We buy for a group of public hospital supply warehouses, where pallets are still pulled by hand between goods-in, picking and dispatch. We plan a framework tender for a low driverless transport vehicle that carries a pallet on a flat deck.

1. About 200 vehicles a year.
2. It carries 1,500 kg on a 1,200 x 800 mm pallet laid lengthwise. The load's centre may lie 600 mm above the deck and 100 mm off the deck's middle.
3. Our aisles and stations allow 1,450 mm length, 830 mm width and 370 mm loading height. It must turn on the spot within a 1.6 m circle.
4. It runs laden at 1.6 m/s on the level, and climbs short 3% ramps. The floors are old and up to 8 mm out of true; it must keep its grip on them, laden or empty.
5. It shares aisles with people. It must detect them on every side and stop, to ISO 3691-4, with a stop button in reach at each end. If power fails at full speed, it must stop laden within 1.2 m and then hold on the ramp.
6. Some sites have magnetic tape and radio tags in the floor, others nothing. It must find its way in both.
7. It works six hours of mixed duty between charges: short trips, loading and waiting. It charges unattended, with no live metal within reach.
8. A key on the outside cuts the battery off. A dead vehicle can be pushed away. A drive wheel is changed from the side. Our hoist, good for 400 kg, must lift the empty vehicle level.
9. Bearings and seals are standard sizes, so that we can tender spares separately.
10. Price: at most 45,000 euros each, with no more than 15,000 euros of one-off tooling.
11. The maker is a sheet-metal and machine shop. It has no moulds or press tools, and its deburring tumbler takes only short pieces. Hand finishing is scarce.

---

I start with the forces. With 1,500 kg on board and about 250 kg of vehicle, 17.2 kN stands on the floor. I allow 4.5% for rolling drag on polyurethane, which is 0.77 kN, and a 3% ramp adds 0.52 kN. So the tyres must push with 0.77 kN on the level and 1.29 kN on the ramp.

Turning within 1.6 m settles the layout. A steered wheel at the nose with a fixed axle near the tail turns about that axle, and the nose corner then sweeps a circle of some 2.3 m. Two driven wheels at the middle, run against each other, turn the vehicle about its own centre. At 1,300 x 751 mm with 65 mm corners, that circle is 1.45 m. Four casters carry the ends.

**Keeping the drive wheels loaded**

Six wheels on a rigid frame lose a drive wheel in the first dip. Pressing each drive wheel down with its own spring fails too. The brakes will pull 2.4 kN, which at a friction of 0.5 needs 4.8 kN on the two wheels, but the empty vehicle weighs only 2.5 kN and would be lifted off its casters. The grip has to come from the load itself.

So each front caster and its drive wheel share a rocker, pivoted 180 mm behind the caster and 250 mm ahead of the wheel. The frame and payload weigh about 16.6 kN, of which each front pivot takes 4.9 kN. The rocker alone then gives a drive wheel 4.9 x 180/430 = 2.1 kN, still too little for the brakes. I therefore put each rear caster on a lever whose nose presses on the rocker's tail through a die spring. The rear pivot's 3.4 kN puts 3.4 x 100/335 = 1.0 kN into that spring, and the wheel load rises to (4.9 x 180 + 1.0 x 550)/430 = 3.3 kN. With a central load, and before the stop shifts any weight, braking now asks a friction of 2.4/6.6 = 0.36. Nothing in this suspension is powered, which suits the price.

Rocker and lever are 15 mm S355 plates with welded bosses. They turn in bronze bushes on 25 mm C45 pins, and each bush sees about 4 MPa with a central load. The rocker swings 2.4 degrees to its rubber buffers, which is 10 mm at the wheel.

**Getting two drives between the sides**

A 200 mm wheel at 1.6 m/s turns at 153 rpm. Through a 20:1 planetary reducer that is 3,060 rpm, just over the rated speed of a 1 kW, 48 V motor. Its 3.2 N m becomes 57.6 N m at the wheel at 90% efficiency. The level asks 39 N m and the ramp 64, so the ramp runs above the continuous rating, though far below the 150 N m peak.

Reducer, motor, brake and encoder stand in line behind the rocker and take 220 mm on each side, which leaves 40 mm between the two encoder covers. A housed motor 20 mm longer would meet its twin. I buy the motor frameless and turn its housing, shield and shaft here.

The wheel runs on its own shaft in two 32008 taper bearings. Their loads act 6 and 38.5 mm out from the rocker's face, and the tread's middle is at 35, so the reducer carries torque only.

Each brake holds 6 N m, which is 6 x 20 x 2/0.1 = 2.4 kN at the tyres. With the drag that stops 1,750 kg at 1.8 m/s², in 0.71 m plus the brake's delay.

**A frame that finds its own shape**

A tube frame would need many mitred joints and a large fixture. Instead, laser-cut 6 mm S235 plates slot together with tabs and half-laps and are then welded. Two long walls and two folded side frames carry four cross members. Pivot holes are reamed in line after welding.

The deck is one folded 4 mm steel sheet. The pallet's outer runners stand over the side frames' top flanges, and its middle runner over a row of supports. Battery and electronics go in from above, so over their bays the deck spans 229 mm unsupported. A pallet runner bridges that; a load on narrow feet would not.

Side panels and end shells are 4 mm aluminium, thick enough for flush M5 heads. These long pieces don't fit the tumbler, so the router breaks their edges, and a file is needed only where no cutter reaches.

The end caps need a hollow shape. An injection mould would swallow the tooling money, so I vacuum-form them in ABS over a simple tool, with sloped walls and rounded edges. One form serves nose and tail; only what sits behind the panel opening differs.

**Seeing, steering and charging**

Four safety scanners look through a slot 132 to 172 mm above the floor, one at each end and one on each flank. Two lidar heads in the nose corners follow the building's contours. The tape sensor and tag reader lie on a plastic tray under the nose, because sheet steel would screen them.

Charging contacts would be cheaper than an inductive receiver, but they leave metal to touch and to foul. I take the receiver: 58 V and 20 A, about two hours for the 40 Ah battery.

Battery and charger cables run outside the right wall and the nose's signals outside the left, through rubber grommets. Each motor cable rises from its plug and arches over to the drive, so that the rocker can move. The keyed isolator cuts both battery and receiver from the rail.

**Building it and getting back in**

The frame is welded, reamed and coated. Levers slide in from the open tail, and the rockers, complete with drives, are lifted in from below. Then come sensors, the tested electronics tray, harness, battery, caps, shells and deck.

A drive wheel comes out through the side frame after six panel screws and six wheel screws. A motor comes out only with its rocker, after the battery. Four M10 eye bolts replace the cap screws for lifting.

**What holds, and what I still have to prove**

- Volume: no made piece needs hard tooling, but 200 vehicles a year aren't shown; the hours of welding and hand finishing must be worked out.
- Payload: to be tested. With a central load, walls, bushes and wheels are lightly stressed by calculation; with it 100 mm off centre lengthwise, I estimate that a stop asks a friction of 0.44 and lifts no caster. With it 100 mm to one side, the lighter drive wheel keeps 3.3 x 5.8/8.3 = 2.3 kN and a stop asks 1.2/2.3 = 0.52, over the 0.5 reckoned above: the brakes' torque must be reworked before release.
- Size: met, 1,300 x 751 x 330 mm of 1,450 x 830 x 370, turning in 1.45 m of 1.6.
- Speed: 1.6 m/s at the battery's nominal 51.2 V; whether a low battery still gives the 49 V this needs must be worked out. Ramp: met for short climbs only.
- Floors: not yet met, and to be tested at 8 mm. The drive wheels have 10 mm of travel, and the laden rear casters an estimated 6 mm up to their buffers. A rear caster touches the floor 132 mm behind its lever's pivot, so an 8 mm bump would lift that pivot by 8 x 235/367 = 5.1 mm; the frame, which also rests on the other lever, rises by half of that. The caster then moves 8 - 2.6 = 5.4 mm against the frame. That is close, so it is to be tested together with the drive wheels' loads, with the payload off centre too. Tail first, the caster touches only 68 mm behind the pivot: the bump asks 8 - 3.1 = 4.9 mm, and I estimate 4 mm to the buffer, which must therefore sit lower. When the nose pitches on to its buffers, it comes down by 19 mm. Shells that ended 25 mm above the floor would keep only 6 mm there, less than the floor's 8, so their lower edge is at 29 mm and I expect 29 - 19 = 10 mm.
- People and stop buttons: not yet met. Scanners look out on all four sides and each end has a button, but the frame's posts and the lidar heads throw shadows. I still have to draw these at the height of the beams. Wherever a leg could stand unseen in a shadow, the scanner must move or another be added; the post between the side windows has to stay, as it carries the rocker's pivot. The model that follows has no such change yet, and this must be settled before I release it. Conformity is to be assessed after that.
- Power failure: 0.71 m plus delay, to be tested; without drag 0.93 m, which leaves the brakes 0.17 s within the 1.2 m. Holding: met, 2.4 kN against 0.52 kN.
- Finding its way: both methods are fitted; to be tested on site.
- Six hours: 2,048 Wh at an estimated mean of 300 W gives 6.8 h, to be tested. Driving laden without pause would empty the battery in under an hour and a half.
- Charging: met on the vehicle, with no exposed contacts; each site needs a matching floor pad.
- Key and wheel change: met. Pushing: not met laden, as the drag of 0.77 kN is too much for one person; empty it is 2.5 x 4.5% = 0.11 kN plus the reducers' drag, to be tested. A release button frees the brakes, but with a dead battery only on outside 24 V. Whether the pallet may come off first is still to be asked of the buyer; if not, a towing eye is needed. I supply each site with a portable 24 V pack of 5 Ah, with a lead for the rescue socket at the tail. The two brakes draw 50 W, which its 120 Wh feed for over two hours.
- Hoist: about 250 kg against 400, to be weighed and checked for hanging level.
- Standard spares: met for bearings, bushes and seals.
- Price and tooling: not costed; to be done before release. Formed caps, laser-cut plates, passive suspension and bought reducers, wheels and casters serve them.

One more fault and one compromise remain. The pallet's ends pass only 1 mm above the caps and lie level with the shells' top edges beside the deck, so a sagging pallet will rub both: they must come down, or the deck go up. And taking a motor out means first taking out the battery and the whole rocker.

design.py (build123d, millimetres) builds the pieces and their assembly, and ends with product, the parts list, where each made piece names the folder of its shop programs. Its other words: bodies: what moves as one, the first standing still; joins: how the copies of a body hold; joints: a tree, each at 0 in the pose drawn; stops: copies that meet at the end of a range; couples: gears, screws, belts and cables; rolls: how it runs on the floor; springs: their two ends; cables: drawn only; order: each copy with the way it comes from, and how far; show: about six seconds of the product at work; along: threaded on before the wire is fixed; carries: the load of its use; yearly: how many are made in a year; spec: the ratings, loads, sizes and flows of such a product; drives: what moves each axis; tools: tool points with their payload; unit: two parts of one bought reducer or screw; tolerances: datums, sizes and fits that matter, by piece. Part 1 of 4:

FILE: design.py
"""The nose points to -y; the vehicle's left is +x."""
import math
from itertools import accumulate

from build123d import *


LEFT, RIGHT = 1, -1
SIDES = (LEFT, RIGHT)
CLEARANCE = {3: 3.4, 4: 4.5, 5: 5.5, 6: 6.6, 8: 9, 10: 11}  # screw holes, ISO 273
LEAD_IN = 0.8  # chamfer on shaft ends, pilots and bores
PILOT_PLAY = 0.04  # off the diameter of each pilot
SEAT_PLAY = 0.02  # on the seats of the motor's outer rings
JOURNAL_OVER = 0.01  # on each bearing's journal: the middle of k6
SLEEVE_FLANGE, STANDOFF_STUD = 1, 6

# ---------------------------------------------------------------- outside
LENGTH, WIDTH, HEIGHT, FLOOR_GAP = 1300, 750, 330, 29  # the nose comes down by 19 when it pitches on to its buffers
CORNER_R, SKIN, SEAM = 65, 4, 1.5
WING_TOP, WING_TIP, WING_FOOT = (482, HEIGHT), (433, 124), (484, FLOOR_GAP)  # y, z of the shell's pointed edge
BROW_FROM, BROW_TO, BROW_Z = 505, 630, 314  # the shell's top edge falls round the corner
SCAN_LOW, SCAN_HIGH, SCAN_END = 132, 172, 520
NOTCH_HALF, NOTCH_Z, SLANT = 86, 116, 0.45  # notch, light strips and lamp opening share one slanted line
STRIP_LOW, STRIP_HIGH, STRIP_WEB, STRIP_END = 86, 101, 23, 576
LAMP_LOW, LAMP_HIGH = 44, 74
PANEL_CUT_Z, PANEL_CUT_LOW, PANEL_CUT_HIGH = 202, 221, 275
BROW_BLEND, PANEL_CUT_BLEND, OPENING_BLEND = 12, 5, 2.5  # the corners of the shell's front
SIDE_SLOT_HALF, SIDE_TOP = 353, 252
WING_SCREWS = [(490, 208), (505, 45)]
SIDE_SCREWS = [(428, 208), (430, 45), (230, 45)]
DECK_HALF, DECK_BEND, DECK_SCREW_X = 479, 4, 340
DECK_PLAY = 0.5  # each flange stands off the coated frame, so that the deck drops on
DECK_W = WIDTH + 2 * DECK_PLAY
DECK_SCREW_YS = (-303, -267, -233, 164, 235, 377)
DECK_RELIEFS, DECK_RELIEF_W = (-444, -335, -271, -227, -88, 322, 432), 9
DECK_SLITS, DECK_SLIT_H = [(-388, -339), (-328, -301), (-292, -122), (-8, 259), (276, 350)], 2.5
DECK_PORT, DECK_PORT_D = (0, 219), 20
SUNK_HOLE, SUNK_HEAD = 5.8, 11.2  # ISO 10642 M5
ISOLATOR_AT, ISOLATOR_HOLE, ISOLATOR_CAP, ISOLATOR_HEX = (-248, 287), 33, 26, 10
ISOLATOR_THREAD, ISOLATOR_SHANK, ISOLATOR_RELIEF, ISOLATOR_PITCH = 20, 8, (17.7, 2), 46
ISOLATOR_POSTS, ISOLATOR_DEEP = (28, 22), 55  # the lower pair is the battery's pole, the upper the charger's
DIFFUSER, DIFFUSER_LAP = 3, 6

CAP_TOP, CAP_WALL, CAP_GAP, CAP_REAR = HEIGHT - 1, 3, 1.5, DECK_HALF + 2
CAP_BEVEL, CAP_DROP, CAP_EDGE_R = 12, 14, 3
VALLEY_HALF, FACET_ANGLE = 220, 48
RECESS_AT, RECESS_TOP, RECESS_FLOOR, RECESS_DEEP, CAP_HOLE = (290, 588), 52, 28, 6, 13
LIFT_THREAD = 10  # with the four cap screws out, eye bolts DIN 580 M10 go in their places and lift the vehicle level

# ---------------------------------------------------------------- control panel: x across, y up the slope, z outward
PANEL_FOOT, PANEL_LEAN = (0, -649.5, 204.5), 25
SURROUND_W, SURROUND_H, SURROUND_T, SURROUND_EDGE = 434, 133, 8, 2
OPENING_W, OPENING_LOW, OPENING_HIGH = 386, 14, 114
PLATE_W, PLATE_H, PLATE_T = 420, 130, 2
PLATE_FRONT = -SURROUND_T - CAP_WALL
PLATE_BACK = PLATE_FRONT - PLATE_T
PANEL_SCREW_XS, PANEL_SCREW_YS = (-170, -40, 62, 200), (7, 123)
INSERT_D, INSERT_L, INSERT_HOLE = 4, 4, 6
SPACER_BORE, SPACER_D, SPACER_WAY = 3.2, 6, 6.5  # through the cap, a spacer bears on each insert's face, so that its screw can't jack it out
SCREEN_AT, SCREEN_W, SCREEN_H, SCREEN_DEEP = (-100, 65), 168, 95, 22
CONTROL_HOLE, CONTROL_THREAD, CONTROL_BEZEL, CONTROL_BARREL, CONTROL_DEEP, BUTTON_D = 22.3, 22, 30, 16, 41, 25  # IEC 60947-5-1, 22 mm
SELECTOR_AT, SOCKET_AT, STOP_AT, STOP_SEAT = (20, 93), (20, 52), (77, 53), -28
REAR_STOP_AT, RELEASE_AT, RESCUE_AT = (0, 84), (90, 65), (-90, 65)
POCKET_FROM, POCKET_STEP, POCKET_TO, POCKET_WALL, POCKET_FLANGE, EAR = 56, 100, 192, 3, 5, 2
POCKET_LIP, POCKET_CREASE, POCKET_BROW = (26, PLATE_BACK), (81, -46), (112, -16)
BUTTON_XS, BUTTON_UP = (119, 162), 24
WINDOW_X, WINDOW_UP, WINDOW_W, WINDOW_H, WINDOW_T, WINDOW_PITCH = 137, 21, 68, 30, 2, (96, 22)

# ---------------------------------------------------------------- frame
WEB, WEB_BEND, PAD, TAB, TAB_PLAY = 6, 8, 12, 40, 0.4
FRAME_LOW, FRAME_TOP = 27, HEIGHT - SKIN
FLOOR_TOP = FRAME_LOW + WEB
SIDE_OUT = WIDTH / 2 - SKIN
SIDE_IN = SIDE_OUT - WEB
SIDE_FLANGE, SIDE_END, SIDE_END_Z = 320, 515, 225
SIDE_WINDOW_END, SIDE_WINDOW_LOW, SIDE_WINDOW_HIGH, SIDE_GUSSET, POST, WHEEL_WAY = 362, 110, 240, 52, 70, 120
WALL_IN = 194
WALL_OUT = WALL_IN + WEB
WALL_END, WALL_END_Z, ARCH_R, WALL_HAUNCH = 490, 120, 82, (62, 75)
CROSS_INNER, CROSS_OUTER, OUTRIGGER_Z, HALF_LAP, CROSS_TAB_Z = 95, 330, 215, 270, 275
CROSS_YS = (-CROSS_OUTER, -CROSS_INNER, CROSS_INNER, CROSS_OUTER)
BAY_Y, BAY_L, FLOOR_TAB_Y = (CROSS_INNER + CROSS_OUTER) / 2, CROSS_OUTER - CROSS_INNER + WEB, 60
SUPPORT_XS, SUPPORT_NOTCH, SUPPORT_END, SUPPORT_H, SUPPORT_BELLY = (-100, 0, 100), 15, 40, 80, 40
STAY_AT, STAY_TIP, STAY_LOW, STAY_LEG, STAY_TOP = (36, 11), 22, 186, 20, 255
BEAM_Y, BEAM_FLANGE = 454, 510
BRACKET_W, BRACKET_FROM, BRACKET_TO, GUSSET_TO, GUSSET_LOW, GUSSET_TIP = 40, 478, 603, 574, 250, 10
WAY_D, WAY_BORE, TRUNK_X, TRUNK_Z, LOOP_AT, MOTOR_WAY = 50, 42, 258, 262, (32, 240), (134, 282)
WALL_WAYS = (-395, -BAY_Y, 165, 255, 395)
ARM_X, ARM_W, ARM_H, ARM_WALL, ARM_R, ARM_FROM, ARM_TO = 138, 30, 60, 5, 7.5, CROSS_OUTER + WEB / 2, 612
ARM_TOP = FLOOR_TOP + ARM_H
SENSOR_SCREW_YS, TRAY_SCREW_YS, RAIL_SCREW_YS = (545, 600), (365, 525), (572, 598)
SHELF_Y, SHELF_W = 225, 110
STRAP_Z, STRAP_T = 70, 2
TOOLING_D, WALL_TOOLING, SIDE_TOOLING = CLEARANCE[6], (BAY_Y, 190), (400, 80)  # holes that hold a plate on the router while its edges are broken

# ---------------------------------------------------------------- running gear
WHEEL_D, WHEEL_W, TRACK, TREAD = 200, 50, 580, 8
AXLE_Z = WHEEL_D / 2
# On each side a rocker carries front caster and drive wheel, and a lever the rear caster. The lever's nose presses on the rocker's tail through a spring,
# so that the drive wheel has a share of both pivots' loads: 40 to 42% of the laden weight, and up to 49% of the empty one, over dips and bumps of 10 mm too.
PIVOT_Y, ROCKER_SWING = -250, 2.4
ROCKER_OUT, ROCKER_T, ROCKER_HEAD, ROCKER_TOP = 255, 15, 72, 193
ROCKER_X = ROCKER_OUT - ROCKER_T / 2
LEVER_AT, LEVER_SWING, LEVER_KNEE, LEVER_NOSE_TOP, SADDLE_R, SADDLE_WRAP = (355, 115), (-2.5, 4.8), 260, 190, 40, 210
PIVOTS = ((PIVOT_Y, AXLE_Z), LEVER_AT)
SPRING_Y, SPRING_BORE, SPRING_D, SPRING_FREE, SPRING_FITTED = 120, 20, 40, 76, 74.5  # ISO 10243, 108 N/mm: 160 N empty, as drawn; 1260 N laden; 2600 N at most
SEAT_T, SEAT_PILOT, SEAT_TIP, SEAT_H, SEAT_TAP, SEAT_LAND = 4, 19, 14, 20, 12, 44  # the two pilots keep the spring when the wheels hang free
ROCKER_TAIL_TOP = 58
LEVER_NOSE_LOW = ROCKER_TAIL_TOP + SPRING_FITTED + 2 * SEAT_T
PIN_D, PIN_HEAD, PIN_PLAY, PIN_FLAT = 25, 32, 0.04, 8.5
PIN_FROM, PIN_SHOULDER, PIN_TO = 180, SIDE_IN - 3, SIDE_OUT - 1
KEEPER_PITCH, KEEPER_UP, KEEPER_SLOT, KEEPER_SLOT_Z = 44, PIN_FLAT + 14, WEB + 0.4, WALL_IN - WEB / 2 - PIN_FROM
KEEPER_SHIFTS = (0, 20)  # the lever's keeper stands aft of the cross member
BUSH_D, BUSH_OVER, BUSH_L, BUSH_FLANGE, BUSH_FLANGE_T, BUSH_PLAY = 32, 0.05, 25, 39, 3.5, 0.5  # ISO 2795, s7 in H7
BOSS_D, BOSS_FROM = 50, WALL_OUT + BUSH_PLAY + BUSH_FLANGE_T
BOSS_L = PIN_SHOULDER - WALL_OUT - 2 * (BUSH_PLAY + BUSH_FLANGE_T)
BUFFER_D, BUFFER_H, BUFFER_STUD, BUFFER_ARM, BUFFER_Z, LEVER_BUFFER_ZS = 20, 15, 12, 185, 180, (177.5, 181)
LUG_Z, LUG_L, LUG_W, BAR_W, BAR_TAB_YS = OUTRIGGER_Z - PAD, 60, 50, 2 * SPRING_Y + 40, (-55, 55)
CASTER_X, CASTER_YS, CASTER_H, CASTER_PLATE, CASTER_T, CASTER_PITCH = 260, (-430, 455), 135, 110, 8, 80
CASTER_D, CASTER_W, CASTER_LEG, CASTER_TRAIL, CASTER_AXLE, CASTER_RACE = 100, 40, 18, 32, 20, 86

# Wheel end, along the axle from the rocker's outer face
RATIO, DRIVE_D, PILOT_D, DRIVE_PCD = 20, 130, 80, 102
CARRIER_PILOT, CARRIER_FLANGE_D, CARRIER_FLANGE, CARRIER_D, CARRIER_END = 6, 120, 10, 84, 53
BEARING_BORE, BEARING_D, BEARING_W, CUP_W = 40, 68, 19, 14.5  # 32008, back to back; their loads act at z 6 and 38.5, either side of the tread's middle
BORE_CLIP_Z, BORE_CLIP_T, BORE_GROOVE, CLIP_PLAY = 21, 2.5, 71, 0.1  # DIN 472, 68 x 2.5, between the outer rings
BEARING_FROM, BEARING_TO = BORE_CLIP_Z - BEARING_W, BORE_CLIP_Z + BORE_CLIP_T + BEARING_W
NUT_D, NUT_H, NUT_PITCH, NUT_RELIEF = 58, 9, 1.5, (37.7, 3)  # KMK 8; it sets the bearings to 0.02 of end play, whatever the lengths of the stack
GRUB_D, GRUB_L, GRUB_Z, KEY_NOTCH = 5, 6, -3.5, (8, 5.5)  # on the bench a key reaches the nut's radial grub screw through a notch in the carrier's pilot
SEAL_BORE, SEAL_D, SEAL_W = 50, BEARING_D + 0.2, 8  # DIN 3760
SHAFT_FROM, HUB_FROM, HUB_TO, HUB_D, HUB_PILOT, HUB_PCD = -8, 55, 67, 80, 8, 62
RIM_FROM, RIM, DISC_T = (TRACK - WHEEL_W) / 2 - ROCKER_OUT, 10, 10
OUTPUT_D, OUTPUT_END, OUTPUT_KEY, OUTPUT_KEY_Z = 25, 40, (8, 7, 32), 10  # DIN 6885; the key lies near the mouth of the wheel shaft, where a stylus reaches its flanks
REDUCER_L = 62

# Motor, along its shaft from the reducer's rear face
HOUSING_L, HOUSING_PILOT, TIE_PCD = 72, 3, 113
MOTOR_BEARING = (20, 42, 12)  # 6004
MOTOR_BEARING_ZS, MOTOR_SEAT, MOTOR_THROAT, MOTOR_END_PLAY = (2, 64), MOTOR_BEARING[1] + SEAT_PLAY, 36, 1.5
STATOR_D, STATOR_BORE, STACK_FROM, STACK, END_TURNS, WINDING_D, WINDING_ROOM = 100, 75, 23, 25, 6.5, 92, 95
ROTOR_D, ROTOR_BORE, BOND = 73.8, 62, 0.05
REGISTER_D, SHIELD_END = 102, 82
SHIELD_SPIGOT = REGISTER_D - SEAT_PLAY
OUTLET_Z, OUTLET_FLAT, OUTLET_THREAD, OUTLET_SHANK, OUTLET_H = 56, 63, 20, 9, 26  # M23 socket on a flat on top of the housing
MOTOR_PLUG_THREAD, MOTOR_PLUG_D, MOTOR_PLUG_L, MOTOR_PLUG_ON = 23, 27, 62, 10  # its straight M23 plug
INPUT_D, INPUT_FROM, SMALL_KEY = 14, -22, (5, 5, 16)  # DIN 6885
BRAKE_D, BRAKE_L, BRAKE_PCD, BRAKE_DISC, BRAKE_PLATE, BRAKE_HUB_D, BRAKE_HUB_L = 103, 43, 90, 7, 6, 30, 20
BRAKE_COIL, DUST_BAND = BRAKE_DISC + BRAKE_PLATE + 0.2, 1.5
SMALL_KEY_ZS = (INPUT_FROM + 10, SHIELD_END + BRAKE_HUB_L / 2)
ENCODER_PLATE, ENCODER_WAY = 6, 24
ENCODER_Z = SHIELD_END + BRAKE_L + ENCODER_PLATE
ENCODER_BORE, ENCODER_D, ENCODER_L, ENCODER_HUB_D, ENCODER_HUB_L, ENCODER_PCD, ENCODER_EAR = 12, 58, 15, 20, 22, 63, 1
SET_SCREW_Z, TAIL_FLAT, TAIL_FLAT_L, TAIL_END = ENCODER_Z + 18.5, 5, 6, ENCODER_Z + ENCODER_HUB_L
COVER_D, COVER_BORE, COVER_L, COVER_FLANGE, COVER_FLOOR, COVER_HEAD_WAY, GLAND_Z = 80, 70, 27, 3, 3, 9.5, 12  # it lifts off in the gap between the motors
GLAND_THREAD, GLAND_FLATS, GLAND_BORE, GLAND_H = 12, 15, 6.2, 22

# ---------------------------------------------------------------- sensors and lights
SENSOR_PLATE, SENSOR_WING = 4, (180, 205, 552)  # its back edge steps forward, clear of the rear casters' sweep
SENSOR_Z = ARM_TOP + SENSOR_PLATE
SCANNER_Y, SCANNER_SIDE_X, SCANNER_R, SCANNER_BASE, SCANNER_H, SCANNER_PITCH = 577, 314, 48, 24, 80, (60, 50)
HEAD_AT, HEAD_D, HEAD_H, HEAD_BAND, HEAD_PITCH = (285, 570), 96, 96, (35, 45), 50
SPEAKER_AT, SPEAKER_D, SPEAKER_H, SPEAKER_PITCH = (192, 556), 68, 84, 40
RAIL_T, RAIL_BEND, RAIL_FACE, RAIL_HALF, RAIL_TOP, RAIL_FOOT = 3, 4, 631, 306, 106, 560
LIGHT_L, LIGHT_H, LIGHT_PITCH, LIGHT_HOLES, LIGHT_SPACER, BOARD_T = 202, 24, 204, 136, 3, 1.6
LIGHT_Z = (STRIP_LOW + STRIP_HIGH) / 2
LIGHT_PAD_X, LIGHT_PAD_Y, LIGHT_WAY, LIGHT_WAY_BORE = 88, -7, 8, 5
CORNER_INSET, CORNER_T, CORNER_LAP, CORNER_SCREW_XS = LENGTH / 2 - SKIN - RAIL_FACE + RAIL_T, 2, 278, (284, 299)  # the corner lights' carriers
CORNER_STRIP, CORNER_STRIP_LEGS = (10, 1.5), (2, 5)
LAMP_Z, LAMP_W, LAMP_H, LAMP_DEEP, LAMP_PITCH, LAMP_SLEEVE = 57, 88, 22, 17, 70, 10
BUMPER_X = 200
CLIP_AT, CLIP_BORE, CLIP_BAND, CLIP_ARM = (-80, 74), 4, 1.2, 10
TRAY_T, TRAY_HALF, TRAY_FROM, TRAY_TO = 6, 158, 345, 555
TRACK_Y, TRACK_PITCH, TAG_Y, TAG_PITCH, RECEIVER_Y = 520, 140, 430, 60, 450
TRACK_SENSOR, TAG_READER, RECEIVER, SOCKET_H = (165, 36, 25), (80, 80, 25), (220, 190, 28), 12
TRACK_SOCKET, TAG_SOCKET, RECEIVER_SOCKETS = (-50, 6), (25, 25), [(x, 60) for x in (80, 60, 40)]  # minus, plus, CAN

# ---------------------------------------------------------------- supply and controls
BATTERY, BATTERY_FEET, BATTERY_FOOT = (350, 215, 216), (280, 150), 20
BATTERY_TOP = FLOOR_TOP + BATTERY[2]
POLES, POLE_D, POLE_H, POLE_THREAD, BMS_AT = ((-95, -20), (-95, 20)), 24, 8, 14, (-110, 55)  # plus, minus; tapped M8
LUG_T, LUG_REACH, FUSE, MINUS_LUG = 3, 14, (34, 24, 24), (24, 12, 12)
POLE_WASHER = (8.4, 18, 2)  # DIN 6796, drawn pressed flat
POLE_COVER_WALL, POLE_COVER_H, POLE_COVER_GRIP = 2, 13, 0.5
RETAINER_L, RETAINER_T, RETAINER_REACH, RETAINER_H, RETAINER_XS, RETAINER_Z = 280, 3, 45, 62, (-90, -30, 30, 90), 298
RACK_T, RACK_BEND, RACK_HALF, RACK_FROM, RACK_BACK, RACK_TOP, RACK_STANDOFF, RACK_PITCH = 6, 9, 188, 104, 319, 215, 10, (360, 160)
RACK_Z = FLOOR_TOP + RACK_STANDOFF + RACK_T
SERVO_AT, SERVO, SERVO_PITCH, THERMAL_PAD = (128, 185), (80, 130, 38), 142, 0.25
SERVO_PLUGS = dict(motor=(0, -48), plus=(18, -26), minus=(-18, -26), safety=(18, -4), bus=(-18, -4), encoder=(18, 18), logic=(-18, 18))
CHOPPER, CHOPPER_Z, CHOPPER_PITCH, CHOPPER_SOCKET_XS = (130, 55, 40), 92, 146, (-45, -25)
BOARD_Y, BOARD, BOARD_PITCH, BOARD_STANDOFF, BOARD_HOLE, PLUG_H = 160, (164, 100), (154, 90), 10, 3.2, 6
BOARD_PLUGS = dict(supply=(-62, 22), safety=(-38, 22), io=(-24, 22), switch=(-10, 22), wireless=(4, 22), computer=(18, 22), right_drive=(32, 22), left_drive=(46, 22),
                   control=(-62, -36), nose_lights=(-38, -36), nose_lamp=(-20, -36), tail_lights=(-2, -36), tail_lamp=(16, -36),
                   rescue=(-24, 39), release=(18, 39), nose_stop=(36, 39), tail_stop=(52, 39), brakes=(66, -21), right_brake=(38, -36), left_brake=(54, -36))
DIN_Z, DIN_L, DIN_W, DIN_DEEP, DIN_PITCH = 175, 370, 35, 7.5, 280  # EN 60715
MODULE_H, MODULE_DEEP, MODULE_GAP, LATCH_L, LATCH_T, LATCH_BARB = 90, 90, 2, 32, 1.5, 0.6
PORT, PORT_DEEP, PORT_PITCH, PORT_TOP_ROW, PORT_FRONT_ROW = (13, 12), 8, (17, 16), 66, -24  # keyed sockets, each with room for an RJ45 or terminal plug
MODULES = {  # width, sockets on the top, sockets on the front
    "Minus terminal": (24, "battery charger", "right_drive left_drive chopper converter"),
    "Branch fuses": (27, "isolator charger", "contactor converter"),
    "Contactor": (45, "", "right_drive left_drive chopper coil feed"),
    "Converter": (40, "", "output plus minus"),
    "Safety controller": (68, "right_encoder right_scanner left_scanner left_encoder nose_scanner nose_stop selector start release tail_stop tail_scanner",
                          "supply right_drive left_drive brakes contactor right_encoder left_encoder network"),
    "IO module": (45, "battery halt display track tag left_speaker charger right_speaker", "supply control network"),
    "Ethernet switch": (52, "screen service left_head computer right_head", "supply right_drive left_drive safety io wireless"),
    "Wireless module": (30, "left_antenna right_antenna", "supply network")}
MODULES_L = sum(width + MODULE_GAP for width, _, _ in MODULES.values())
MODULE_X = {name: end - (MODULES[name][0] + MODULE_GAP + MODULES_L) / 2 for name, end in zip(MODULES, accumulate(width + MODULE_GAP for width, _, _ in MODULES.values()))}
RAIL_STOP_W, RAIL_STOP_H = 9.5, 50
RAIL_STOP_X = (MODULES_L + RAIL_STOP_W) / 2
JUNCTION, JUNCTION_Z, JUNCTION_PITCH, JUNCTION_WAYS, JUNCTION_STEP, JUNCTION_SOCKET = (210, 30, 26), 135, 230, 9, 23, 10
COMPUTER, COMPUTER_Z, COMPUTER_PITCH, ANTENNA_X = (150, 76, 45), 265, (166, 60), 150

UP = (Align.CENTER, Align.CENTER, Align.MIN)
DOWN = (Align.CENTER, Align.CENTER, Align.MAX)
CUT = Mode.SUBTRACT


# ================================================================ sketches and selections that many pieces share
def both(points):
    """An outline from its right half."""
    return [*points, *[(-u, v) for u, v in reversed(points)]]


def corners(pitch, at=(0, 0)):
    return [(at[0] + i * pitch[0] / 2, at[1] + j * pitch[1] / 2) for i in (-1, 1) for j in (-1, 1)]


def circle_of(pcd, count, start=0):
    return [(pcd / 2 * math.cos(a), pcd / 2 * math.sin(a)) for a in (math.radians(start + k * 360 / count) for k in range(count))]


def holes(d, points, plane=Plane.XY):
    with BuildSketch(plane) as sketch:
        with Locations(*points):
            Circle(d / 2)
    return sketch.sketch


def angle_section(plane, heel, legs, thick, bend):
    """Sheet folded square: its outer corner, and both legs with their signs."""
    (u, v), (a, b) = heel, legs
    root = (u + math.copysign(thick, a), v + math.copysign(thick, b))
    with BuildSketch(plane) as sketch:
        Polygon(heel, (u + a, v), (u + a, root[1]), root, (root[0], v + b), (u, v + b), align=None)
        fillet(sketch.vertices().sort_by_distance((*heel, 0))[0], bend + thick)
        fillet(sketch.vertices().sort_by_distance((*root, 0))[0], bend)
    return sketch.sketch


def steps(*rings):
    """Half section about z of rings given as (bore, diameter, from, to)."""
    with BuildSketch(Plane.XZ) as sketch:
        for bore, d, z0, z1 in rings:
            Polygon((bore / 2, z0), (d / 2, z0), (d / 2, z1), (bore / 2, z1), align=None)
    return sketch.sketch


def rims(builder, *places):
    """The round edges given as (diameter, z)."""
    return [e for e in builder.edges().filter_by(GeomType.CIRCLE)
            if any(abs(2 * e.radius - d) < 0.01 and abs(e.arc_center.Z - z) < 0.01 for d, z in places)]


def key_seat(key, shaft_d, z):
    """The outline of a parallel key on the floor of its seat, on the +x side of a shaft."""
    with BuildSketch(Plane.YZ.offset(key_floor(key, shaft_d))) as sketch:
        with Locations((0, z)):
            SlotOverall(key[2], key[0], rotation=90)
    return sketch.sketch


def key_floor(key, shaft_d):
    return shaft_d / 2 - {5: 3, 8: 4}[key[0]]


def key_roof(key, shaft_d):
    return key_floor(key, shaft_d) + key[1] + 0.3


def keyway(key, shaft_d, z):
    with BuildSketch(Plane.XY.offset(z)) as sketch:
        Rectangle(key_roof(key, shaft_d), key[0], align=(Align.MIN, Align.CENTER))
    return sketch.sketch


def wing_y(z):
    """The shell's pointed edge at height z."""
    y1, z1 = WING_TOP if z > WING_TIP[1] else WING_FOOT
    return WING_TIP[0] + (y1 - WING_TIP[0]) * (z - WING_TIP[1]) / (z1 - WING_TIP[1])


def slant_x(z):
    return NOTCH_HALF - SLANT * (SCAN_LOW - z)


def facing(origin, z_dir, x_dir):
    return Location(Plane(origin=origin, x_dir=x_dir, z_dir=z_dir))


def pocket_face(start, end, x, up):
    """A place on one of the button pocket's sloping faces, so far up from its lower edge."""
    way = Vector(0, end[0] - start[0], end[1] - start[1]).normalized()
    return facing(Vector(x, *start) + way * up, Vector(1, 0, 0).cross(way), (1, 0, 0))


PANEL = Pos(PANEL_FOOT) * Rot(90 - PANEL_LEAN, 0, 0)
PANEL_SCREWS = [(x, y) for x in PANEL_SCREW_XS for y in PANEL_SCREW_YS]
BUTTON_PLACES = [pocket_face(POCKET_LIP, POCKET_CREASE, x, BUTTON_UP) for x in BUTTON_XS]
WINDOW_PLACE = pocket_face(POCKET_CREASE, POCKET_BROW, WINDOW_X, WINDOW_UP)
WINDOW_SCREWS = corners(WINDOW_PITCH)[1:]  # the stop button's seat takes the fourth corner
SIDE_PANEL_SCREWS, FLANK_SCREWS = both(SIDE_SCREWS), both(SIDE_SCREWS + WING_SCREWS)
DECK_SCREWS = [(s * DECK_SCREW_X, y) for s in SIDES for y in DECK_SCREW_YS]
CAP_SCREWS = [(s * RECESS_AT[0], -RECESS_AT[1]) for s in SIDES]
DRIVE_SCREWS, WHEEL_SCREWS = circle_of(DRIVE_PCD, 8, 22.5), circle_of(HUB_PCD, 6, 30)
TIE_SCREWS, BRAKE_SCREWS = circle_of(TIE_PCD, 4, 45), circle_of(BRAKE_PCD, 3)
ENCODER_SCREWS, COVER_SCREWS = circle_of(ENCODER_PCD, 2), circle_of(BRAKE_PCD, 3, 60)
SCANNER_SCREWS = corners(SCANNER_PITCH)
HEAD_SCREWS, SPEAKER_SCREWS = [(s * HEAD_PITCH / 2, 0) for s in SIDES], [(s * SPEAKER_PITCH / 2, -10) for s in SIDES]
LIGHT_XS = (-LIGHT_PITCH, 0, LIGHT_PITCH)
LIGHT_PADS = [(x + s * LIGHT_PAD_X, LIGHT_Z + LIGHT_PAD_Y) for x in LIGHT_XS for s in (-1, 1)]
LIGHT_WAYS = [(0, LIGHT_Z + LIGHT_PAD_Y), *LIGHT_PADS[1:-1]]  # the feed, then a link from board to board
CORNER_SCREWS = both([(x, LIGHT_Z) for x in CORNER_SCREW_XS])
LIGHT_SCREWS = [(x + s * LIGHT_HOLES / 2, LIGHT_Z + LIGHT_PAD_Y) for x in LIGHT_XS for s in SIDES]
TRACK_SCREWS = [(s * TRACK_PITCH / 2, -TRACK_Y) for s in SIDES]
TAG_SCREWS = [(s * TAG_PITCH / 2, -TAG_Y) for s in SIDES]
RECEIVER_PITCH = (TRACK_PITCH, 2 * (TRACK_Y - RECEIVER_Y))
RECEIVER_SCREWS = corners(RECEIVER_PITCH, (0, -RECEIVER_Y))
SERVO_SCREWS = [(s * SERVO_AT[0], SERVO_AT[1] + k * SERVO_PITCH / 2) for s in SIDES for k in (-1, 1)]
BUFFER_YS = (PIVOT_Y - BUFFER_ARM, PIVOT_Y + BUFFER_ARM)
LUG_YS = (BUFFER_YS[0], -BUFFER_YS[0])
ROCKER_BUFFERS, LEVER_BUFFERS = [(y, BUFFER_Z) for y in BUFFER_YS], list(zip((SPRING_Y, LUG_YS[1]), LEVER_BUFFER_ZS))
KEEPERS_AT = [(y + shift, z + KEEPER_UP) for (y, z), shift in zip(PIVOTS, KEEPER_SHIFTS)]
CASTER_SCREWS = corners((CASTER_PITCH, CASTER_PITCH))
STAY_SEAT = PANEL * Pos(*STAY_AT, PLATE_BACK - BUFFER_H)
CHOPPER_SCREWS, JUNCTION_SCREWS = both([(CHOPPER_PITCH / 2, 0)]), both([(JUNCTION_PITCH / 2, 0)])
JUNCTION_XS = [(k - (JUNCTION_WAYS - 1) / 2) * JUNCTION_STEP for k in range(JUNCTION_WAYS)]
CLIP_SCREW = (CLIP_AT[0], CLIP_AT[1] - CLIP_ARM)


# ================================================================ covers
def make_end_shell():
    with BuildPart() as shell:
        with BuildSketch(Plane.XY.offset(FLOOR_GAP)):
            RectangleRounded(WIDTH, LENGTH, CORNER_R)
            RectangleRounded(WIDTH - 2 * SKIN, LENGTH - 2 * SKIN, CORNER_R - SKIN, mode=CUT)
        extrude(amount=HEIGHT - FLOOR_GAP)
        with BuildSketch(Plane.YZ):  # wing, scan slot and the end of the light strip, seen from the side
            Polygon(*[(-y, z) for y, z in (WING_FOOT, WING_TIP, WING_TOP, (BROW_FROM, HEIGHT), (BROW_TO, BROW_Z),
                                           (LENGTH, BROW_Z), (LENGTH, FLOOR_GAP))], align=None)
            Polygon((-SCAN_END, SCAN_LOW), (-SCAN_END, SCAN_HIGH), (-LENGTH, SCAN_HIGH), (-LENGTH, SCAN_LOW), align=None, mode=CUT)
            Polygon((-STRIP_END - SLANT * (STRIP_HIGH - STRIP_LOW), STRIP_LOW), (-STRIP_END, STRIP_HIGH),
                    (-BROW_TO, STRIP_HIGH), (-BROW_TO, STRIP_LOW), align=None, mode=CUT)
        extrude(amount=WIDTH, both=True, mode=Mode.INTERSECT)
        with BuildSketch(Plane.XZ.offset(LENGTH / 2)):  # panel cut, notch, light strips and lamp opening
            Polygon(*both([(PANEL_CUT_LOW, PANEL_CUT_Z), (PANEL_CUT_HIGH, BROW_Z)]), align=None)
            for low, high in ((NOTCH_Z, SCAN_LOW), (STRIP_LOW, STRIP_HIGH), (LAMP_LOW, LAMP_HIGH)):
                Polygon(*both([(slant_x(low), low), (slant_x(high), high)]), align=None)
            for s in SIDES:
                Polygon((s * (slant_x(STRIP_LOW) + STRIP_WEB), STRIP_LOW), (s * WIDTH, STRIP_LOW), (s * WIDTH, STRIP_HIGH),
                        (s * (slant_x(STRIP_HIGH) + STRIP_WEB), STRIP_HIGH), align=None)
        extrude(amount=-CORNER_R / 2, mode=CUT)
        for radius, low, high in ((BROW_BLEND, BROW_Z, BROW_Z), (PANEL_CUT_BLEND, PANEL_CUT_Z, PANEL_CUT_Z), (OPENING_BLEND, LAMP_LOW, SCAN_LOW)):
            fillet(shell.edges().filter_by(Axis.Y).filter_by_position(Axis.X, -PANEL_CUT_HIGH - 1, PANEL_CUT_HIGH + 1).filter_by_position(Axis.Z, low - 1, high + 1), radius)
        with Locations(*[facing((s * WIDTH / 2, -y, z), (s, 0, 0), (0, 1, 0)) for s in SIDES for y, z in WING_SCREWS]):
            CounterSinkHole(SUNK_HOLE / 2, SUNK_HEAD / 2, SKIN + 1, 90)
    return shell.part


def make_side_panel():
    with BuildPart() as panel:
        with BuildSketch(Plane.YZ):
            Polygon(*both([(wing_y(z) - SEAM, z) for z in (FLOOR_GAP, WING_TIP[1], SIDE_TOP)]), align=None)
            with Locations((0, (SCAN_LOW + SCAN_HIGH) / 2)):
                RectangleRounded(2 * SIDE_SLOT_HALF, SCAN_HIGH - SCAN_LOW, 2, mode=CUT)
        extrude(amount=SKIN)
        with Locations(*[facing((SKIN, y, z), (1, 0, 0), (0, 1, 0)) for y, z in SIDE_PANEL_SCREWS]):
            CounterSinkHole(SUNK_HOLE / 2, SUNK_HEAD / 2, SKIN + 1, 90)
    return panel.part


def make_deck():
    low, fold = SIDE_TOP + SEAM, DECK_BEND + SKIN
    with BuildPart() as deck:
        for s in SIDES:
            extrude(angle_section(Plane.XZ, (s * DECK_W / 2, HEIGHT), (-s * DECK_W / 2, low - HEIGHT), SKIN, DECK_BEND), DECK_HALF, both=True)
        with BuildSketch(Plane.YZ):  # the flanges follow the wings, and their seam widens into slits
            Polygon(*both([(wing_y(low) - SEAM, low), (DECK_HALF, HEIGHT - fold), (DECK_HALF, HEIGHT)]), align=None)
            for y0, y1 in DECK_SLITS:
                with Locations(((y0 + y1) / 2, low)):
                    Rectangle(y1 - y0, 2 * DECK_SLIT_H, mode=CUT)
        extrude(amount=WIDTH, both=True, mode=Mode.INTERSECT)
        with Locations(*[(s * DECK_W / 2, y, HEIGHT) for s in SIDES for y in DECK_RELIEFS]):
            Box(2 * fold + 1, DECK_RELIEF_W, 2 * fold + 1, mode=CUT)
        with Locations(*[(x, y, HEIGHT) for x, y in DECK_SCREWS]):
            CounterSinkHole(SUNK_HOLE / 2, SUNK_HEAD / 2, SKIN + 1, 90)
        extrude(holes(DECK_PORT_D, [DECK_PORT]), HEIGHT, mode=CUT)
        extrude(holes(ISOLATOR_HOLE, [ISOLATOR_AT], Plane.YZ), RIGHT * WIDTH, mode=CUT)
    return deck.part


def cap_form(inset):
    """The end cap's surface as a solid, so far under its outer face; it runs on past the trimmed edge."""
    flat_r, bevel = CORNER_R - SKIN - CAP_GAP - CAP_BEVEL, math.atan2(CAP_BEVEL, CAP_DROP)
    top, low = CAP_TOP - inset, PANEL_CUT_Z - 30
    convex, concave = CAP_EDGE_R + CAP_WALL - inset, CAP_EDGE_R + inset
    lean, facet = math.radians(PANEL_LEAN), math.radians(FACET_ANGLE)
    with BuildPart() as valley:
        for z in (low - 10, HEIGHT + 10):
            back = PANEL_FOOT[1] + (z - PANEL_FOOT[2]) * math.tan(lean) + SURROUND_T / math.cos(lean)
            with BuildSketch(Plane.XY.offset(z)):
                Polygon(*both([(VALLEY_HALF + 300 * math.cos(facet), back - 300 * math.sin(facet)), (VALLEY_HALF, back)]), align=None)
        loft(ruled=True)
        if inset:
            offset(amount=inset, kind=Kind.INTERSECTION)
        fillet([e for e in valley.edges() if abs(e.center().X) < VALLEY_HALF + 10 and abs((e % 0).Z) > 0.5], concave)
    with BuildPart() as form:
        for z in (low, top):
            r = flat_r + (CAP_TOP - z) * math.tan(bevel) - inset / math.cos(bevel)
            with BuildSketch(Plane.XY.offset(z)):
                RectangleRounded(WIDTH + 2 * (r - CORNER_R), LENGTH + 2 * (r - CORNER_R), r)
        loft(ruled=True)
        fillet(form.edges().group_by(Axis.Z)[-1], convex)
        add(valley.part, mode=CUT)
        fillet([e for e in form.edges(Select.NEW) if e.center().Z > low + 1], convex)
        wider = inset * math.tan(math.atan2(RECESS_DEEP, (RECESS_TOP - RECESS_FLOOR) / 2) / 2)
        with Locations(*[(x, y, top) for x, y in CAP_SCREWS]):
            Cone(RECESS_FLOOR / 2 + wider, RECESS_TOP / 2 + wider, RECESS_DEEP, align=DOWN, mode=CUT)
        fillet(rims(form, (RECESS_TOP + 2 * wider, top)), convex)
        fillet(rims(form, (RECESS_FLOOR + 2 * wider, top - RECESS_DEEP)), concave)
    return form.part


def cap_trim():
    with BuildSketch() as trim:
        RectangleRounded(WIDTH - 2 * (SKIN + CAP_GAP), LENGTH - 2 * (SKIN + CAP_GAP), CORNER_R - SKIN - CAP_GAP)
        with Locations((0, -CAP_REAR)):
            Rectangle(WIDTH, LENGTH, align=(Align.CENTER, Align.MIN), mode=CUT)
    return trim.sketch


def panel_opening(plane, wider=0):
    with BuildSketch(plane) as opening:
        with Locations((0, (OPENING_LOW + OPENING_HIGH) / 2)):
            RectangleRounded(OPENING_W + 2 * wider, OPENING_HIGH - OPENING_LOW + 2 * wider, 4 + wider)
    return opening.sketch


def make_end_cap():
    with BuildPart() as cap:
        extrude(cap_trim(), HEIGHT)
        add(cap_form(0), mode=Mode.INTERSECT)
        add(cap_form(CAP_WALL), mode=CUT)
        extrude(panel_opening(Plane(PANEL)), PLATE_BACK, mode=CUT)
        extrude(holes(SPACER_WAY, PANEL_SCREWS, Plane(PANEL)), PLATE_BACK, mode=CUT)
        extrude(holes(CAP_HOLE, CAP_SCREWS), HEIGHT, mode=CUT)
    return cap.part


def make_corner_diffuser():
    inside, start = CORNER_R - SKIN, slant_x(STRIP_LOW) + STRIP_WEB - DIFFUSER_LAP
    with BuildPart() as diffuser:
        legs = (start - SIDE_OUT, LENGTH / 2 - SKIN - STRIP_END + DIFFUSER_LAP)
        extrude(angle_section(Plane.XY, (0, 0), legs, DIFFUSER, inside - DIFFUSER), (STRIP_HIGH - STRIP_LOW) / 2 + DIFFUSER_LAP, both=True)
    return diffuser.part


def make_middle_diffuser():
    with BuildPart() as diffuser:
        with BuildSketch():
            RectangleRounded(2 * (slant_x(STRIP_HIGH) + DIFFUSER_LAP), STRIP_HIGH - STRIP_LOW + 2 * DIFFUSER_LAP, 2)
        extrude(amount=-DIFFUSER)
    return diffuser.part


def make_isolator_cap():
    """Screws into the side frame. The isolator's key goes through its hexagon, by which it is taken out before the deck is lifted."""
    head, (neck, relief) = SKIN + DECK_PLAY, ISOLATOR_RELIEF
    with BuildPart() as cap:
        revolve(steps((0, ISOLATOR_CAP, 0, head), (0, neck, -relief, 0), (0, ISOLATOR_THREAD, -ISOLATOR_SHANK, -relief)), Axis.Z)
        chamfer(rims(cap, (ISOLATOR_CAP, head), (ISOLATOR_THREAD, -ISOLATOR_SHANK)), LEAD_IN)
        extrude(hex_socket(ISOLATOR_HEX, head), -head - ISOLATOR_SHANK, mode=CUT)
    return cap.part


# ================================================================ control panel
def make_panel_surround():
    with BuildPart() as surround:
        with BuildSketch():
            RectangleRounded(SURROUND_W, SURROUND_H, 4, align=(Align.CENTER, Align.MIN))
        extrude(amount=-SURROUND_T)
        extrude(panel_opening(Plane.XY), -SURROUND_T, mode=CUT)
        chamfer(surround.edges().group_by(Axis.Z)[-1], SURROUND_EDGE)
        extrude(holes(INSERT_D, PANEL_SCREWS, Plane.XY.offset(-SURROUND_T)), INSERT_HOLE, mode=CUT)
    return surround.part


def panel_plate(controls):
    with BuildSketch() as plate:
        RectangleRounded(PLATE_W, PLATE_H, 3, align=(Align.CENTER, Align.MIN))
        with Locations(*PANEL_SCREWS):
            Circle(CLEARANCE[3] / 2 + 0.2, mode=CUT)
        with Locations(*controls):
            Circle(CONTROL_HOLE / 2, mode=CUT)
    return plate.sketch


def make_control_plate():
    with BuildPart() as plate:
        extrude(panel_plate([SELECTOR_AT, SOCKET_AT]), -PLATE_T)
        with BuildSketch():
            with Locations(SCREEN_AT):
                RectangleRounded(SCREEN_W, SCREEN_H, 1)
            with Locations((POCKET_FROM, POCKET_LIP[0] - 3)):
                RectangleRounded(POCKET_TO - POCKET_FROM, POCKET_BROW[0] - POCKET_LIP[0] + 3, 1, align=(Align.MIN, Align.MIN))
        extrude(amount=-PLATE_T, mode=CUT)
    return plate.part


def make_rear_plate():
    with BuildPart() as plate:
        extrude(panel_plate([REAR_STOP_AT, RELEASE_AT, RESCUE_AT]), -PLATE_T)
    return plate.part


def make_button_pocket():
    mouth = [POCKET_BROW, (POCKET_BROW[0], 0), (POCKET_LIP[0], 0), POCKET_LIP]
    rooms = [(POCKET_FROM, POCKET_STEP, [*mouth, (POCKET_LIP[0], STOP_SEAT), (POCKET_CREASE[0] - 4, STOP_SEAT), POCKET_CREASE]),
             (POCKET_STEP, POCKET_TO, [*mouth, POCKET_CREASE])]
    with BuildPart() as pocket:
        for x0, x1, profile in rooms:
            with BuildSketch(Plane.YZ.offset(x0 - POCKET_WALL)):
                Polygon(*profile, align=None)
                offset(amount=POCKET_WALL, kind=Kind.INTERSECTION)
            extrude(amount=x1 - x0 + (2 * POCKET_WALL if x1 == POCKET_TO else POCKET_WALL))
        split(bisect_by=Plane.XY.offset(PLATE_BACK), keep=Keep.BOTTOM)
        with BuildSketch(Plane.XY.offset(PLATE_BACK)):  # flange
            with Locations((POCKET_FROM - 6, 0)):
                RectangleRounded(PLATE_W / 2 - POCKET_FROM + 4, PLATE_H, 3, align=(Align.MIN, Align.MIN))
        extrude(amount=-POCKET_FLANGE)
        for x0, x1, profile in rooms:
            with BuildSketch(Plane.YZ.offset(x0)):
                Polygon(*profile, align=None)
            extrude(amount=x1 - x0, mode=CUT)
        extrude(holes(CLEARANCE[3] + 0.4, PANEL_SCREWS), PLATE_BACK - EAR, mode=CUT)
        extrude(holes(6.6, PANEL_SCREWS, Plane.XY.offset(PLATE_BACK - EAR)), EAR - POCKET_FLANGE, mode=CUT)
        with Locations(Pos(*STOP_AT, STOP_SEAT), *BUTTON_PLACES):
            Cylinder(CONTROL_HOLE / 2 + 0.1, POCKET_WALL, align=DOWN, mode=CUT)
        with Locations(WINDOW_PLACE):
            Box(WINDOW_W, WINDOW_H, POCKET_WALL, align=DOWN, mode=CUT)
        extrude(holes(CLEARANCE[3] + 0.2, WINDOW_SCREWS, Plane(WINDOW_PLACE)), -POCKET_WALL, mode=CUT)
    return pocket.part


def window_plate():
    with BuildSketch() as plate:
        RectangleRounded(WINDOW_PITCH[0] + 12, WINDOW_H + 4, 2)
    return plate.sketch


def make_red_window():
    with BuildPart() as window:
        extrude(window_plate(), -WINDOW_T)
        extrude(holes(CLEARANCE[3] + 0.4, WINDOW_SCREWS), -WINDOW_T, mode=CUT)
    return window.part


def make_number_display():
    with BuildPart() as display:
        extrude(window_plate(), -12)
        extrude(holes(3, WINDOW_SCREWS), -9, mode=CUT)
        with Locations((0, 0, -12)):
            Box(14, 8, 6, align=DOWN)
    return display.part


def make_touchscreen():
    ears = [(x - SCREEN_AT[0], y - SCREEN_AT[1]) for x, y in PANEL_SCREWS if x < 0]
    with BuildPart() as screen:
        Box(SCREEN_W + 8, SCREEN_H + 8, SCREEN_DEEP, align=DOWN)
        fillet(screen.edges().filter_by(Axis.Z), 3)
        with Locations(*ears):
            Box(16, 13.6, EAR, align=DOWN)
        extrude(holes(CLEARANCE[3] + 0.4, ears), -EAR, mode=CUT)
        with Locations((0, -20, -SCREEN_DEEP)):
            Cylinder(8, 12, align=DOWN)  # M12 socket
    return screen.part


def make_touchscreen_glass():
    with BuildPart() as glass:
        Box(SCREEN_W - 2, SCREEN_H - 2, PLATE_T, align=UP)
    return glass.part


def make_control_body(rise, bore):
    """Bezel, M22 barrel and contacts of a one-piece panel control, with a recess for its operator."""
    with BuildPart() as body:
        revolve(steps((0, CONTROL_BEZEL, 0, rise), (0, CONTROL_THREAD, -CONTROL_BARREL, 0), (0, 20, -CONTROL_DEEP, -CONTROL_BARREL)), Axis.Z)
        fillet(rims(body, (CONTROL_BEZEL, rise)), 1.5)
        revolve(steps((0, bore, 1, rise)), Axis.Z, mode=CUT)
    return body.part


def make_button_cap():
    with BuildPart() as cap:
        revolve(steps((0, BUTTON_D, 1, 5.5), (BUTTON_D - 6, BUTTON_D, 5.5, 6.2)), Axis.Z)  # a raised ring round the face
        fillet(rims(cap, (BUTTON_D, 6.2)), 1)
    return cap.part


def make_stop_head():
    with BuildPart() as head:
        revolve(steps((0, 20, 1, 19), (0, 38, 19, 33)), Axis.Z)
        fillet(rims(head, (38, 33)), 4)
        fillet(rims(head, (38, 19)), 1.5)
        with Locations((0, 0, 33)):  # dished middle
            Cone(5, 8, 1, align=DOWN, mode=CUT)
    return head.part


def make_selector_handle():
    with BuildPart() as handle:
        revolve(steps((0, 23, 1, 10)), Axis.Z)
        with BuildSketch(Plane.XY.offset(10)):
            SlotOverall(27, 7, rotation=50)
        extrude(amount=12)
        fillet(handle.edges().group_by(Axis.Z)[-1], 1.5)
    return handle.part


def make_capped_socket():
    with BuildPart() as socket:
        revolve(steps((0, CONTROL_BEZEL + 2, 0, 4), (0, CONTROL_BEZEL - 2, 4, 14), (0, CONTROL_THREAD, -CONTROL_BARREL, 0),
                      (0, 16, -CONTROL_BARREL - 14, -CONTROL_BARREL)), Axis.Z)
        fillet(rims(socket, (CONTROL_BEZEL - 2, 14)), 3)
    return socket.part


def make_ring_nut():
    with BuildPart() as nut:
        with BuildSketch():
            RegularPolygon(14.5, 12)
            Circle(CONTROL_THREAD / 2, mode=CUT)
        extrude(amount=-6)
    return nut.part


# ================================================================ welded frame
def tab_slots(*slots):
    """Slots for tabs in an upright plate, each as (y, z, along y, along z)."""
    with BuildSketch(Plane.YZ) as sketch:
        for y, z, length, high in slots:
            with Locations((y, z)):
                Rectangle(length + TAB_PLAY, high + TAB_PLAY)
    return sketch.sketch


SHELF_SLOT = (SHELF_Y, SENSOR_Z - WEB / 2, TAB, WEB)

def make_long_wall():
    with BuildPart() as wall:
        with BuildSketch(Plane.YZ) as outline:
            Polygon(*both([(ARM_FROM, FRAME_LOW), (ARM_FROM, WALL_END_Z), (WALL_END, WALL_END_Z), (WALL_END, OUTRIGGER_Z),
                           (BEAM_Y, OUTRIGGER_Z), (BEAM_Y, FRAME_TOP)]), align=None)
            Polygon((ARM_FROM, WALL_END_Z - WALL_HAUNCH[1]), (ARM_FROM + WALL_HAUNCH[0], WALL_END_Z), (ARM_FROM, WALL_END_Z), align=None)  # under the lever's pivot
            fillet([v for v in outline.vertices() if abs(v.Y - WALL_END_Z) < 1], 15)
            with Locations((0, AXLE_Z - ARCH_R)):  # arch over the motor
                SlotCenterToCenter(2 * ARCH_R, 2 * ARCH_R, rotation=90, mode=CUT)
            with Locations(*[(y, HALF_LAP) for y in CROSS_YS]):
                Rectangle(WEB + TAB_PLAY, FRAME_TOP, align=(Align.CENTER, Align.MIN), mode=CUT)
        extrude(amount=WEB / 2, both=True)
        floors = [(e * BAY_Y + k * FLOOR_TAB_Y, FRAME_LOW, TAB, 2 * WEB - TAB_PLAY) for e in (-1, 1) for k in (-1, 1)]
        extrude(tab_slots(SHELF_SLOT, *floors, *[(y, LUG_Z + PAD / 2, TAB / 2, PAD) for y in (*LUG_YS, *BAR_TAB_YS)]), WEB, both=True, mode=CUT)
        extrude(holes(WAY_D, [(y, TRUNK_Z) for y in WALL_WAYS], Plane.YZ), WEB, both=True, mode=CUT)
        extrude(holes(PIN_D, PIVOTS, Plane.YZ), WEB, both=True, mode=CUT)
        extrude(holes(TOOLING_D, both([WALL_TOOLING]), Plane.YZ), WEB, both=True, mode=CUT)
        extrude(holes(6, [(y + k * KEEPER_PITCH / 2, z) for y, z in KEEPERS_AT for k in (-1, 1)], Plane.YZ), WEB, both=True, mode=CUT)
    return wall.part


def tabbed_end(top):
    """The end of a cross member or end beam, with its tab for the side frame."""
    reach = SIDE_OUT - 0.5
    return [(SIDE_IN, OUTRIGGER_Z), (SIDE_IN, CROSS_TAB_Z - TAB / 2), (reach, CROSS_TAB_Z - TAB / 2), (reach, CROSS_TAB_Z + TAB / 2),
            (SIDE_IN, CROSS_TAB_Z + TAB / 2), (SIDE_IN, top - 12), (SIDE_IN - 12, top), (SIDE_FLANGE - 2, top), (SIDE_FLANGE - 2, FRAME_TOP)]


def make_cross_member():
    lap = WALL_OUT + TAB_PLAY
    with BuildPart() as member:
        with BuildSketch(Plane.XZ):
            Polygon(*both([(WALL_IN, FLOOR_TOP), (WALL_IN, HALF_LAP), (lap, HALF_LAP), (lap, OUTRIGGER_Z), *tabbed_end(FRAME_TOP - WEB)]), align=None)
            with Locations((0, 140)):
                RectangleRounded(200, 100, 25, mode=CUT)
            with Locations(*[(x, FRAME_TOP) for x in SUPPORT_XS]):
                Rectangle(WEB + TAB_PLAY, 2 * SUPPORT_NOTCH, mode=CUT)
        extrude(amount=WEB / 2, both=True)
        extrude(holes(WAY_D, both([(TRUNK_X, TRUNK_Z), LOOP_AT, MOTOR_WAY]), Plane.XZ), WEB, both=True, mode=CUT)
        extrude(holes(5, [*[(x, RETAINER_Z) for x in RETAINER_XS], *[(x, JUNCTION_Z) for x, _ in JUNCTION_SCREWS], (0, STRAP_Z)], Plane.XZ), WEB, both=True, mode=CUT)
    return member.part


def make_deck_support():
    """Bridges the motor bay under the deck and hangs in the notches of the inner cross members."""
    inner, outer = CROSS_INNER - WEB / 2, CROSS_INNER + WEB / 2
    with BuildPart() as support:
        with BuildSketch(Plane.YZ):
            Polygon(*both([(SUPPORT_BELLY, -SUPPORT_H), (inner, -SUPPORT_END), (inner, -SUPPORT_NOTCH), (outer, -SUPPORT_NOTCH), (outer, 0)]), align=None)
        extrude(amount=WEB / 2, both=True)
    return support.part


def make_end_support():
    """Hangs in a notch of the outer cross member and runs on to the end beam."""
    inner, outer = CROSS_OUTER - WEB / 2, CROSS_OUTER + WEB / 2
    with BuildPart() as support:
        with BuildSketch(Plane.YZ):
            Polygon((inner, 0), (inner, -SUPPORT_NOTCH), (outer, -SUPPORT_NOTCH), (outer, -SUPPORT_END), (BEAM_Y, -SUPPORT_END), (BEAM_Y, 0), align=None)
        extrude(amount=WEB / 2, both=True)
    return support.part


def make_panel_stay():
    """Reaches from the end beam to the foot of the control panel, and takes a blow on the stop button through a buffer."""
    seat = Pos(-STAY_AT[0], 0, 0) * STAY_SEAT
    top, foot, heel = ((p.Y, p.Z) for p in ((seat * Pos(0, y, z)).position for y, z in ((STAY_TIP / 2, 0), (-STAY_TIP / 2, 0), (-STAY_TIP / 2, -BUFFER_H))))
    with BuildPart() as stay:
        with BuildSketch(Plane.YZ):
            Polygon(top, foot, (heel[0], STAY_LOW), (STAY_LEG - BEAM_Y, STAY_LOW), (STAY_LEG - BEAM_Y, STAY_TOP), (-BEAM_Y, STAY_TOP),
                    (-BEAM_Y, OUTRIGGER_Z), (-BEAM_Y - 2 * WEB, OUTRIGGER_Z), align=None)
        extrude(amount=PAD / 2, both=True)
        extrude(holes(5, [(0, 0)], Plane(seat)), -BUFFER_STUD - 6, mode=CUT)
        extrude(holes(6, [(0, 0)], Plane(seat)), -BUFFER_STUD - 2, mode=CUT)
    return stay.part


def make_side_frame(side):
    end, low, high = SIDE_WINDOW_END, SIDE_WINDOW_LOW, SIDE_WINDOW_HIGH
    with BuildPart() as frame:
        extrude(angle_section(Plane.XZ, (SIDE_OUT, FRAME_TOP), (SIDE_FLANGE - SIDE_OUT, FRAME_LOW - FRAME_TOP), WEB, WEB_BEND), SIDE_END, both=True)
        with BuildSketch(Plane.YZ):
            Polygon(*both([(SIDE_END, FRAME_LOW), (SIDE_END, SIDE_END_Z), (DECK_HALF, SIDE_END_Z + 30), (DECK_HALF, FRAME_TOP)]), align=None)
        extrude(amount=WIDTH, mode=Mode.INTERSECT)
        with BuildSketch(Plane.YZ) as windows:  # a post between them carries the rocker's pivot, and the rear gusset the lever's; the drive wheel comes out through the larger
            Polygon((-end, high), (-end, low + SIDE_GUSSET), (SIDE_GUSSET - end, low), (PIVOT_Y - POST / 2, low), (PIVOT_Y - POST / 2, high), align=None)
            Polygon((PIVOT_Y + POST / 2, high), (PIVOT_Y + POST / 2, 0), (WHEEL_WAY, 0), (WHEEL_WAY, low), (end - SIDE_GUSSET, low),
                    (end, low + SIDE_GUSSET), (end, high), align=None)
            fillet(windows.vertices(), 15)
        extrude(amount=WIDTH, mode=CUT)
        beams = [(y, CROSS_TAB_Z, WEB, TAB) for y in (*CROSS_YS, -BEAM_Y - WEB / 2, BEAM_Y + WEB / 2)]
        extrude(tab_slots(SHELF_SLOT, *beams), WIDTH, mode=CUT)
        extrude(holes(PIN_HEAD, PIVOTS, Plane.YZ), WIDTH, mode=CUT)
        extrude(holes(TOOLING_D, both([SIDE_TOOLING]), Plane.YZ), WIDTH, mode=CUT)
        extrude(holes(5, FLANK_SCREWS, Plane.YZ), WIDTH, mode=CUT)
        extrude(holes(5, DECK_SCREWS), FRAME_TOP, mode=CUT)
        if side == RIGHT:
            extrude(holes(ISOLATOR_THREAD, [ISOLATOR_AT], Plane.YZ), WIDTH, mode=CUT)
            with Locations(*[facing((SIDE_OUT, ISOLATOR_AT[0] + k * ISOLATOR_PITCH / 2, ISOLATOR_AT[1]), (1, 0, 0), (0, 1, 0)) for k in (-1, 1)]):
                CounterSinkHole(SUNK_HOLE / 2, SUNK_HEAD / 2, WEB + 1, 90)
            mirror(about=Plane.YZ, mode=Mode.REPLACE)
    return frame.part


def make_end_beam():
    shoulder = FRAME_TOP - WEB - WEB_BEND - 4
    with BuildPart() as beam:
        extrude(angle_section(Plane.YZ, (0, FRAME_TOP), (BEAM_Y - BEAM_FLANGE, OUTRIGGER_Z - FRAME_TOP), WEB, WEB_BEND), SIDE_OUT, both=True)
        with BuildSketch(Plane.XZ):
            Polygon(*both([*tabbed_end(shoulder)[:5], (SIDE_IN, shoulder), (SIDE_FLANGE - 2, shoulder), (SIDE_FLANGE - 2, FRAME_TOP)]), align=None)
        extrude(amount=BEAM_FLANGE - BEAM_Y, mode=Mode.INTERSECT)
        extrude(holes(WAY_D, both([(TRUNK_X, TRUNK_Z)]), Plane.XZ), WEB, mode=CUT)
        extrude(holes(4, corners(COMPUTER_PITCH, (0, COMPUTER_Z)), Plane.XZ), WEB, mode=CUT)
        extrude(holes(10, both([(ANTENNA_X, COMPUTER_Z)]), Plane.XZ), WEB, mode=CUT)
    return beam.part


def make_floor_plate():
    with BuildPart() as floor:
        with BuildSketch():
            Rectangle(2 * WALL_IN, BAY_L)
            with Locations((0, -FLOOR_TAB_Y), (0, FLOOR_TAB_Y)):
                Rectangle(2 * WALL_OUT - 1, TAB)
        extrude(amount=WEB)
        extrude(holes(BATTERY_FOOT + 2, corners(BATTERY_FEET)), WEB, mode=CUT)
        extrude(holes(5, corners(RACK_PITCH)), WEB, mode=CUT)
    return floor.part


def make_scanner_shelf():
    """From the long wall to the side frame, with a tab for each."""
    with BuildPart() as shelf:
        with BuildSketch():
            with Locations(((WALL_OUT + SIDE_IN) / 2, 0)):
                Rectangle(SIDE_IN - WALL_OUT, SHELF_W)
                Rectangle(SIDE_OUT - WALL_IN - 1, TAB)
        extrude(amount=-WEB)
        extrude(holes(CLEARANCE[4], corners(SCANNER_PITCH[::-1], (SCANNER_SIDE_X, 0))), -WEB, mode=CUT)
    return shelf.part


def stop_plate(width, tabs):
    with BuildSketch() as plate:
        Rectangle(LUG_L, width, align=(Align.MIN, Align.CENTER))
        fillet(plate.vertices().group_by(Axis.X)[-1], 6)
        with Locations(*[(0, y) for y in tabs]):
            Rectangle(WEB - 0.5, TAB / 2, align=(Align.MAX, Align.CENTER))
    return plate.sketch


def make_stop_lug():
    """Under an end beam: the rocker's front stop, or the lever's rear one."""
    with BuildPart() as lug:
        extrude(stop_plate(LUG_W, [0]), PAD)
    return lug.part


def make_stop_bar():
    """Under both inner cross members: the rocker's rear stop and the lever's front one."""
    with BuildPart() as bar:
        extrude(stop_plate(BAR_W, BAR_TAB_YS), PAD)
    return bar.part


def make_cap_bracket():
    with BuildPart() as bracket:
        with BuildSketch():
            with Locations((0, RECESS_AT[1] - (BRACKET_FROM + BRACKET_TO) / 2)):
                RectangleRounded(BRACKET_W, BRACKET_TO - BRACKET_FROM, 6)
            Circle(LIFT_THREAD / 2, mode=CUT)
        extrude(amount=-PAD)
    return bracket.part
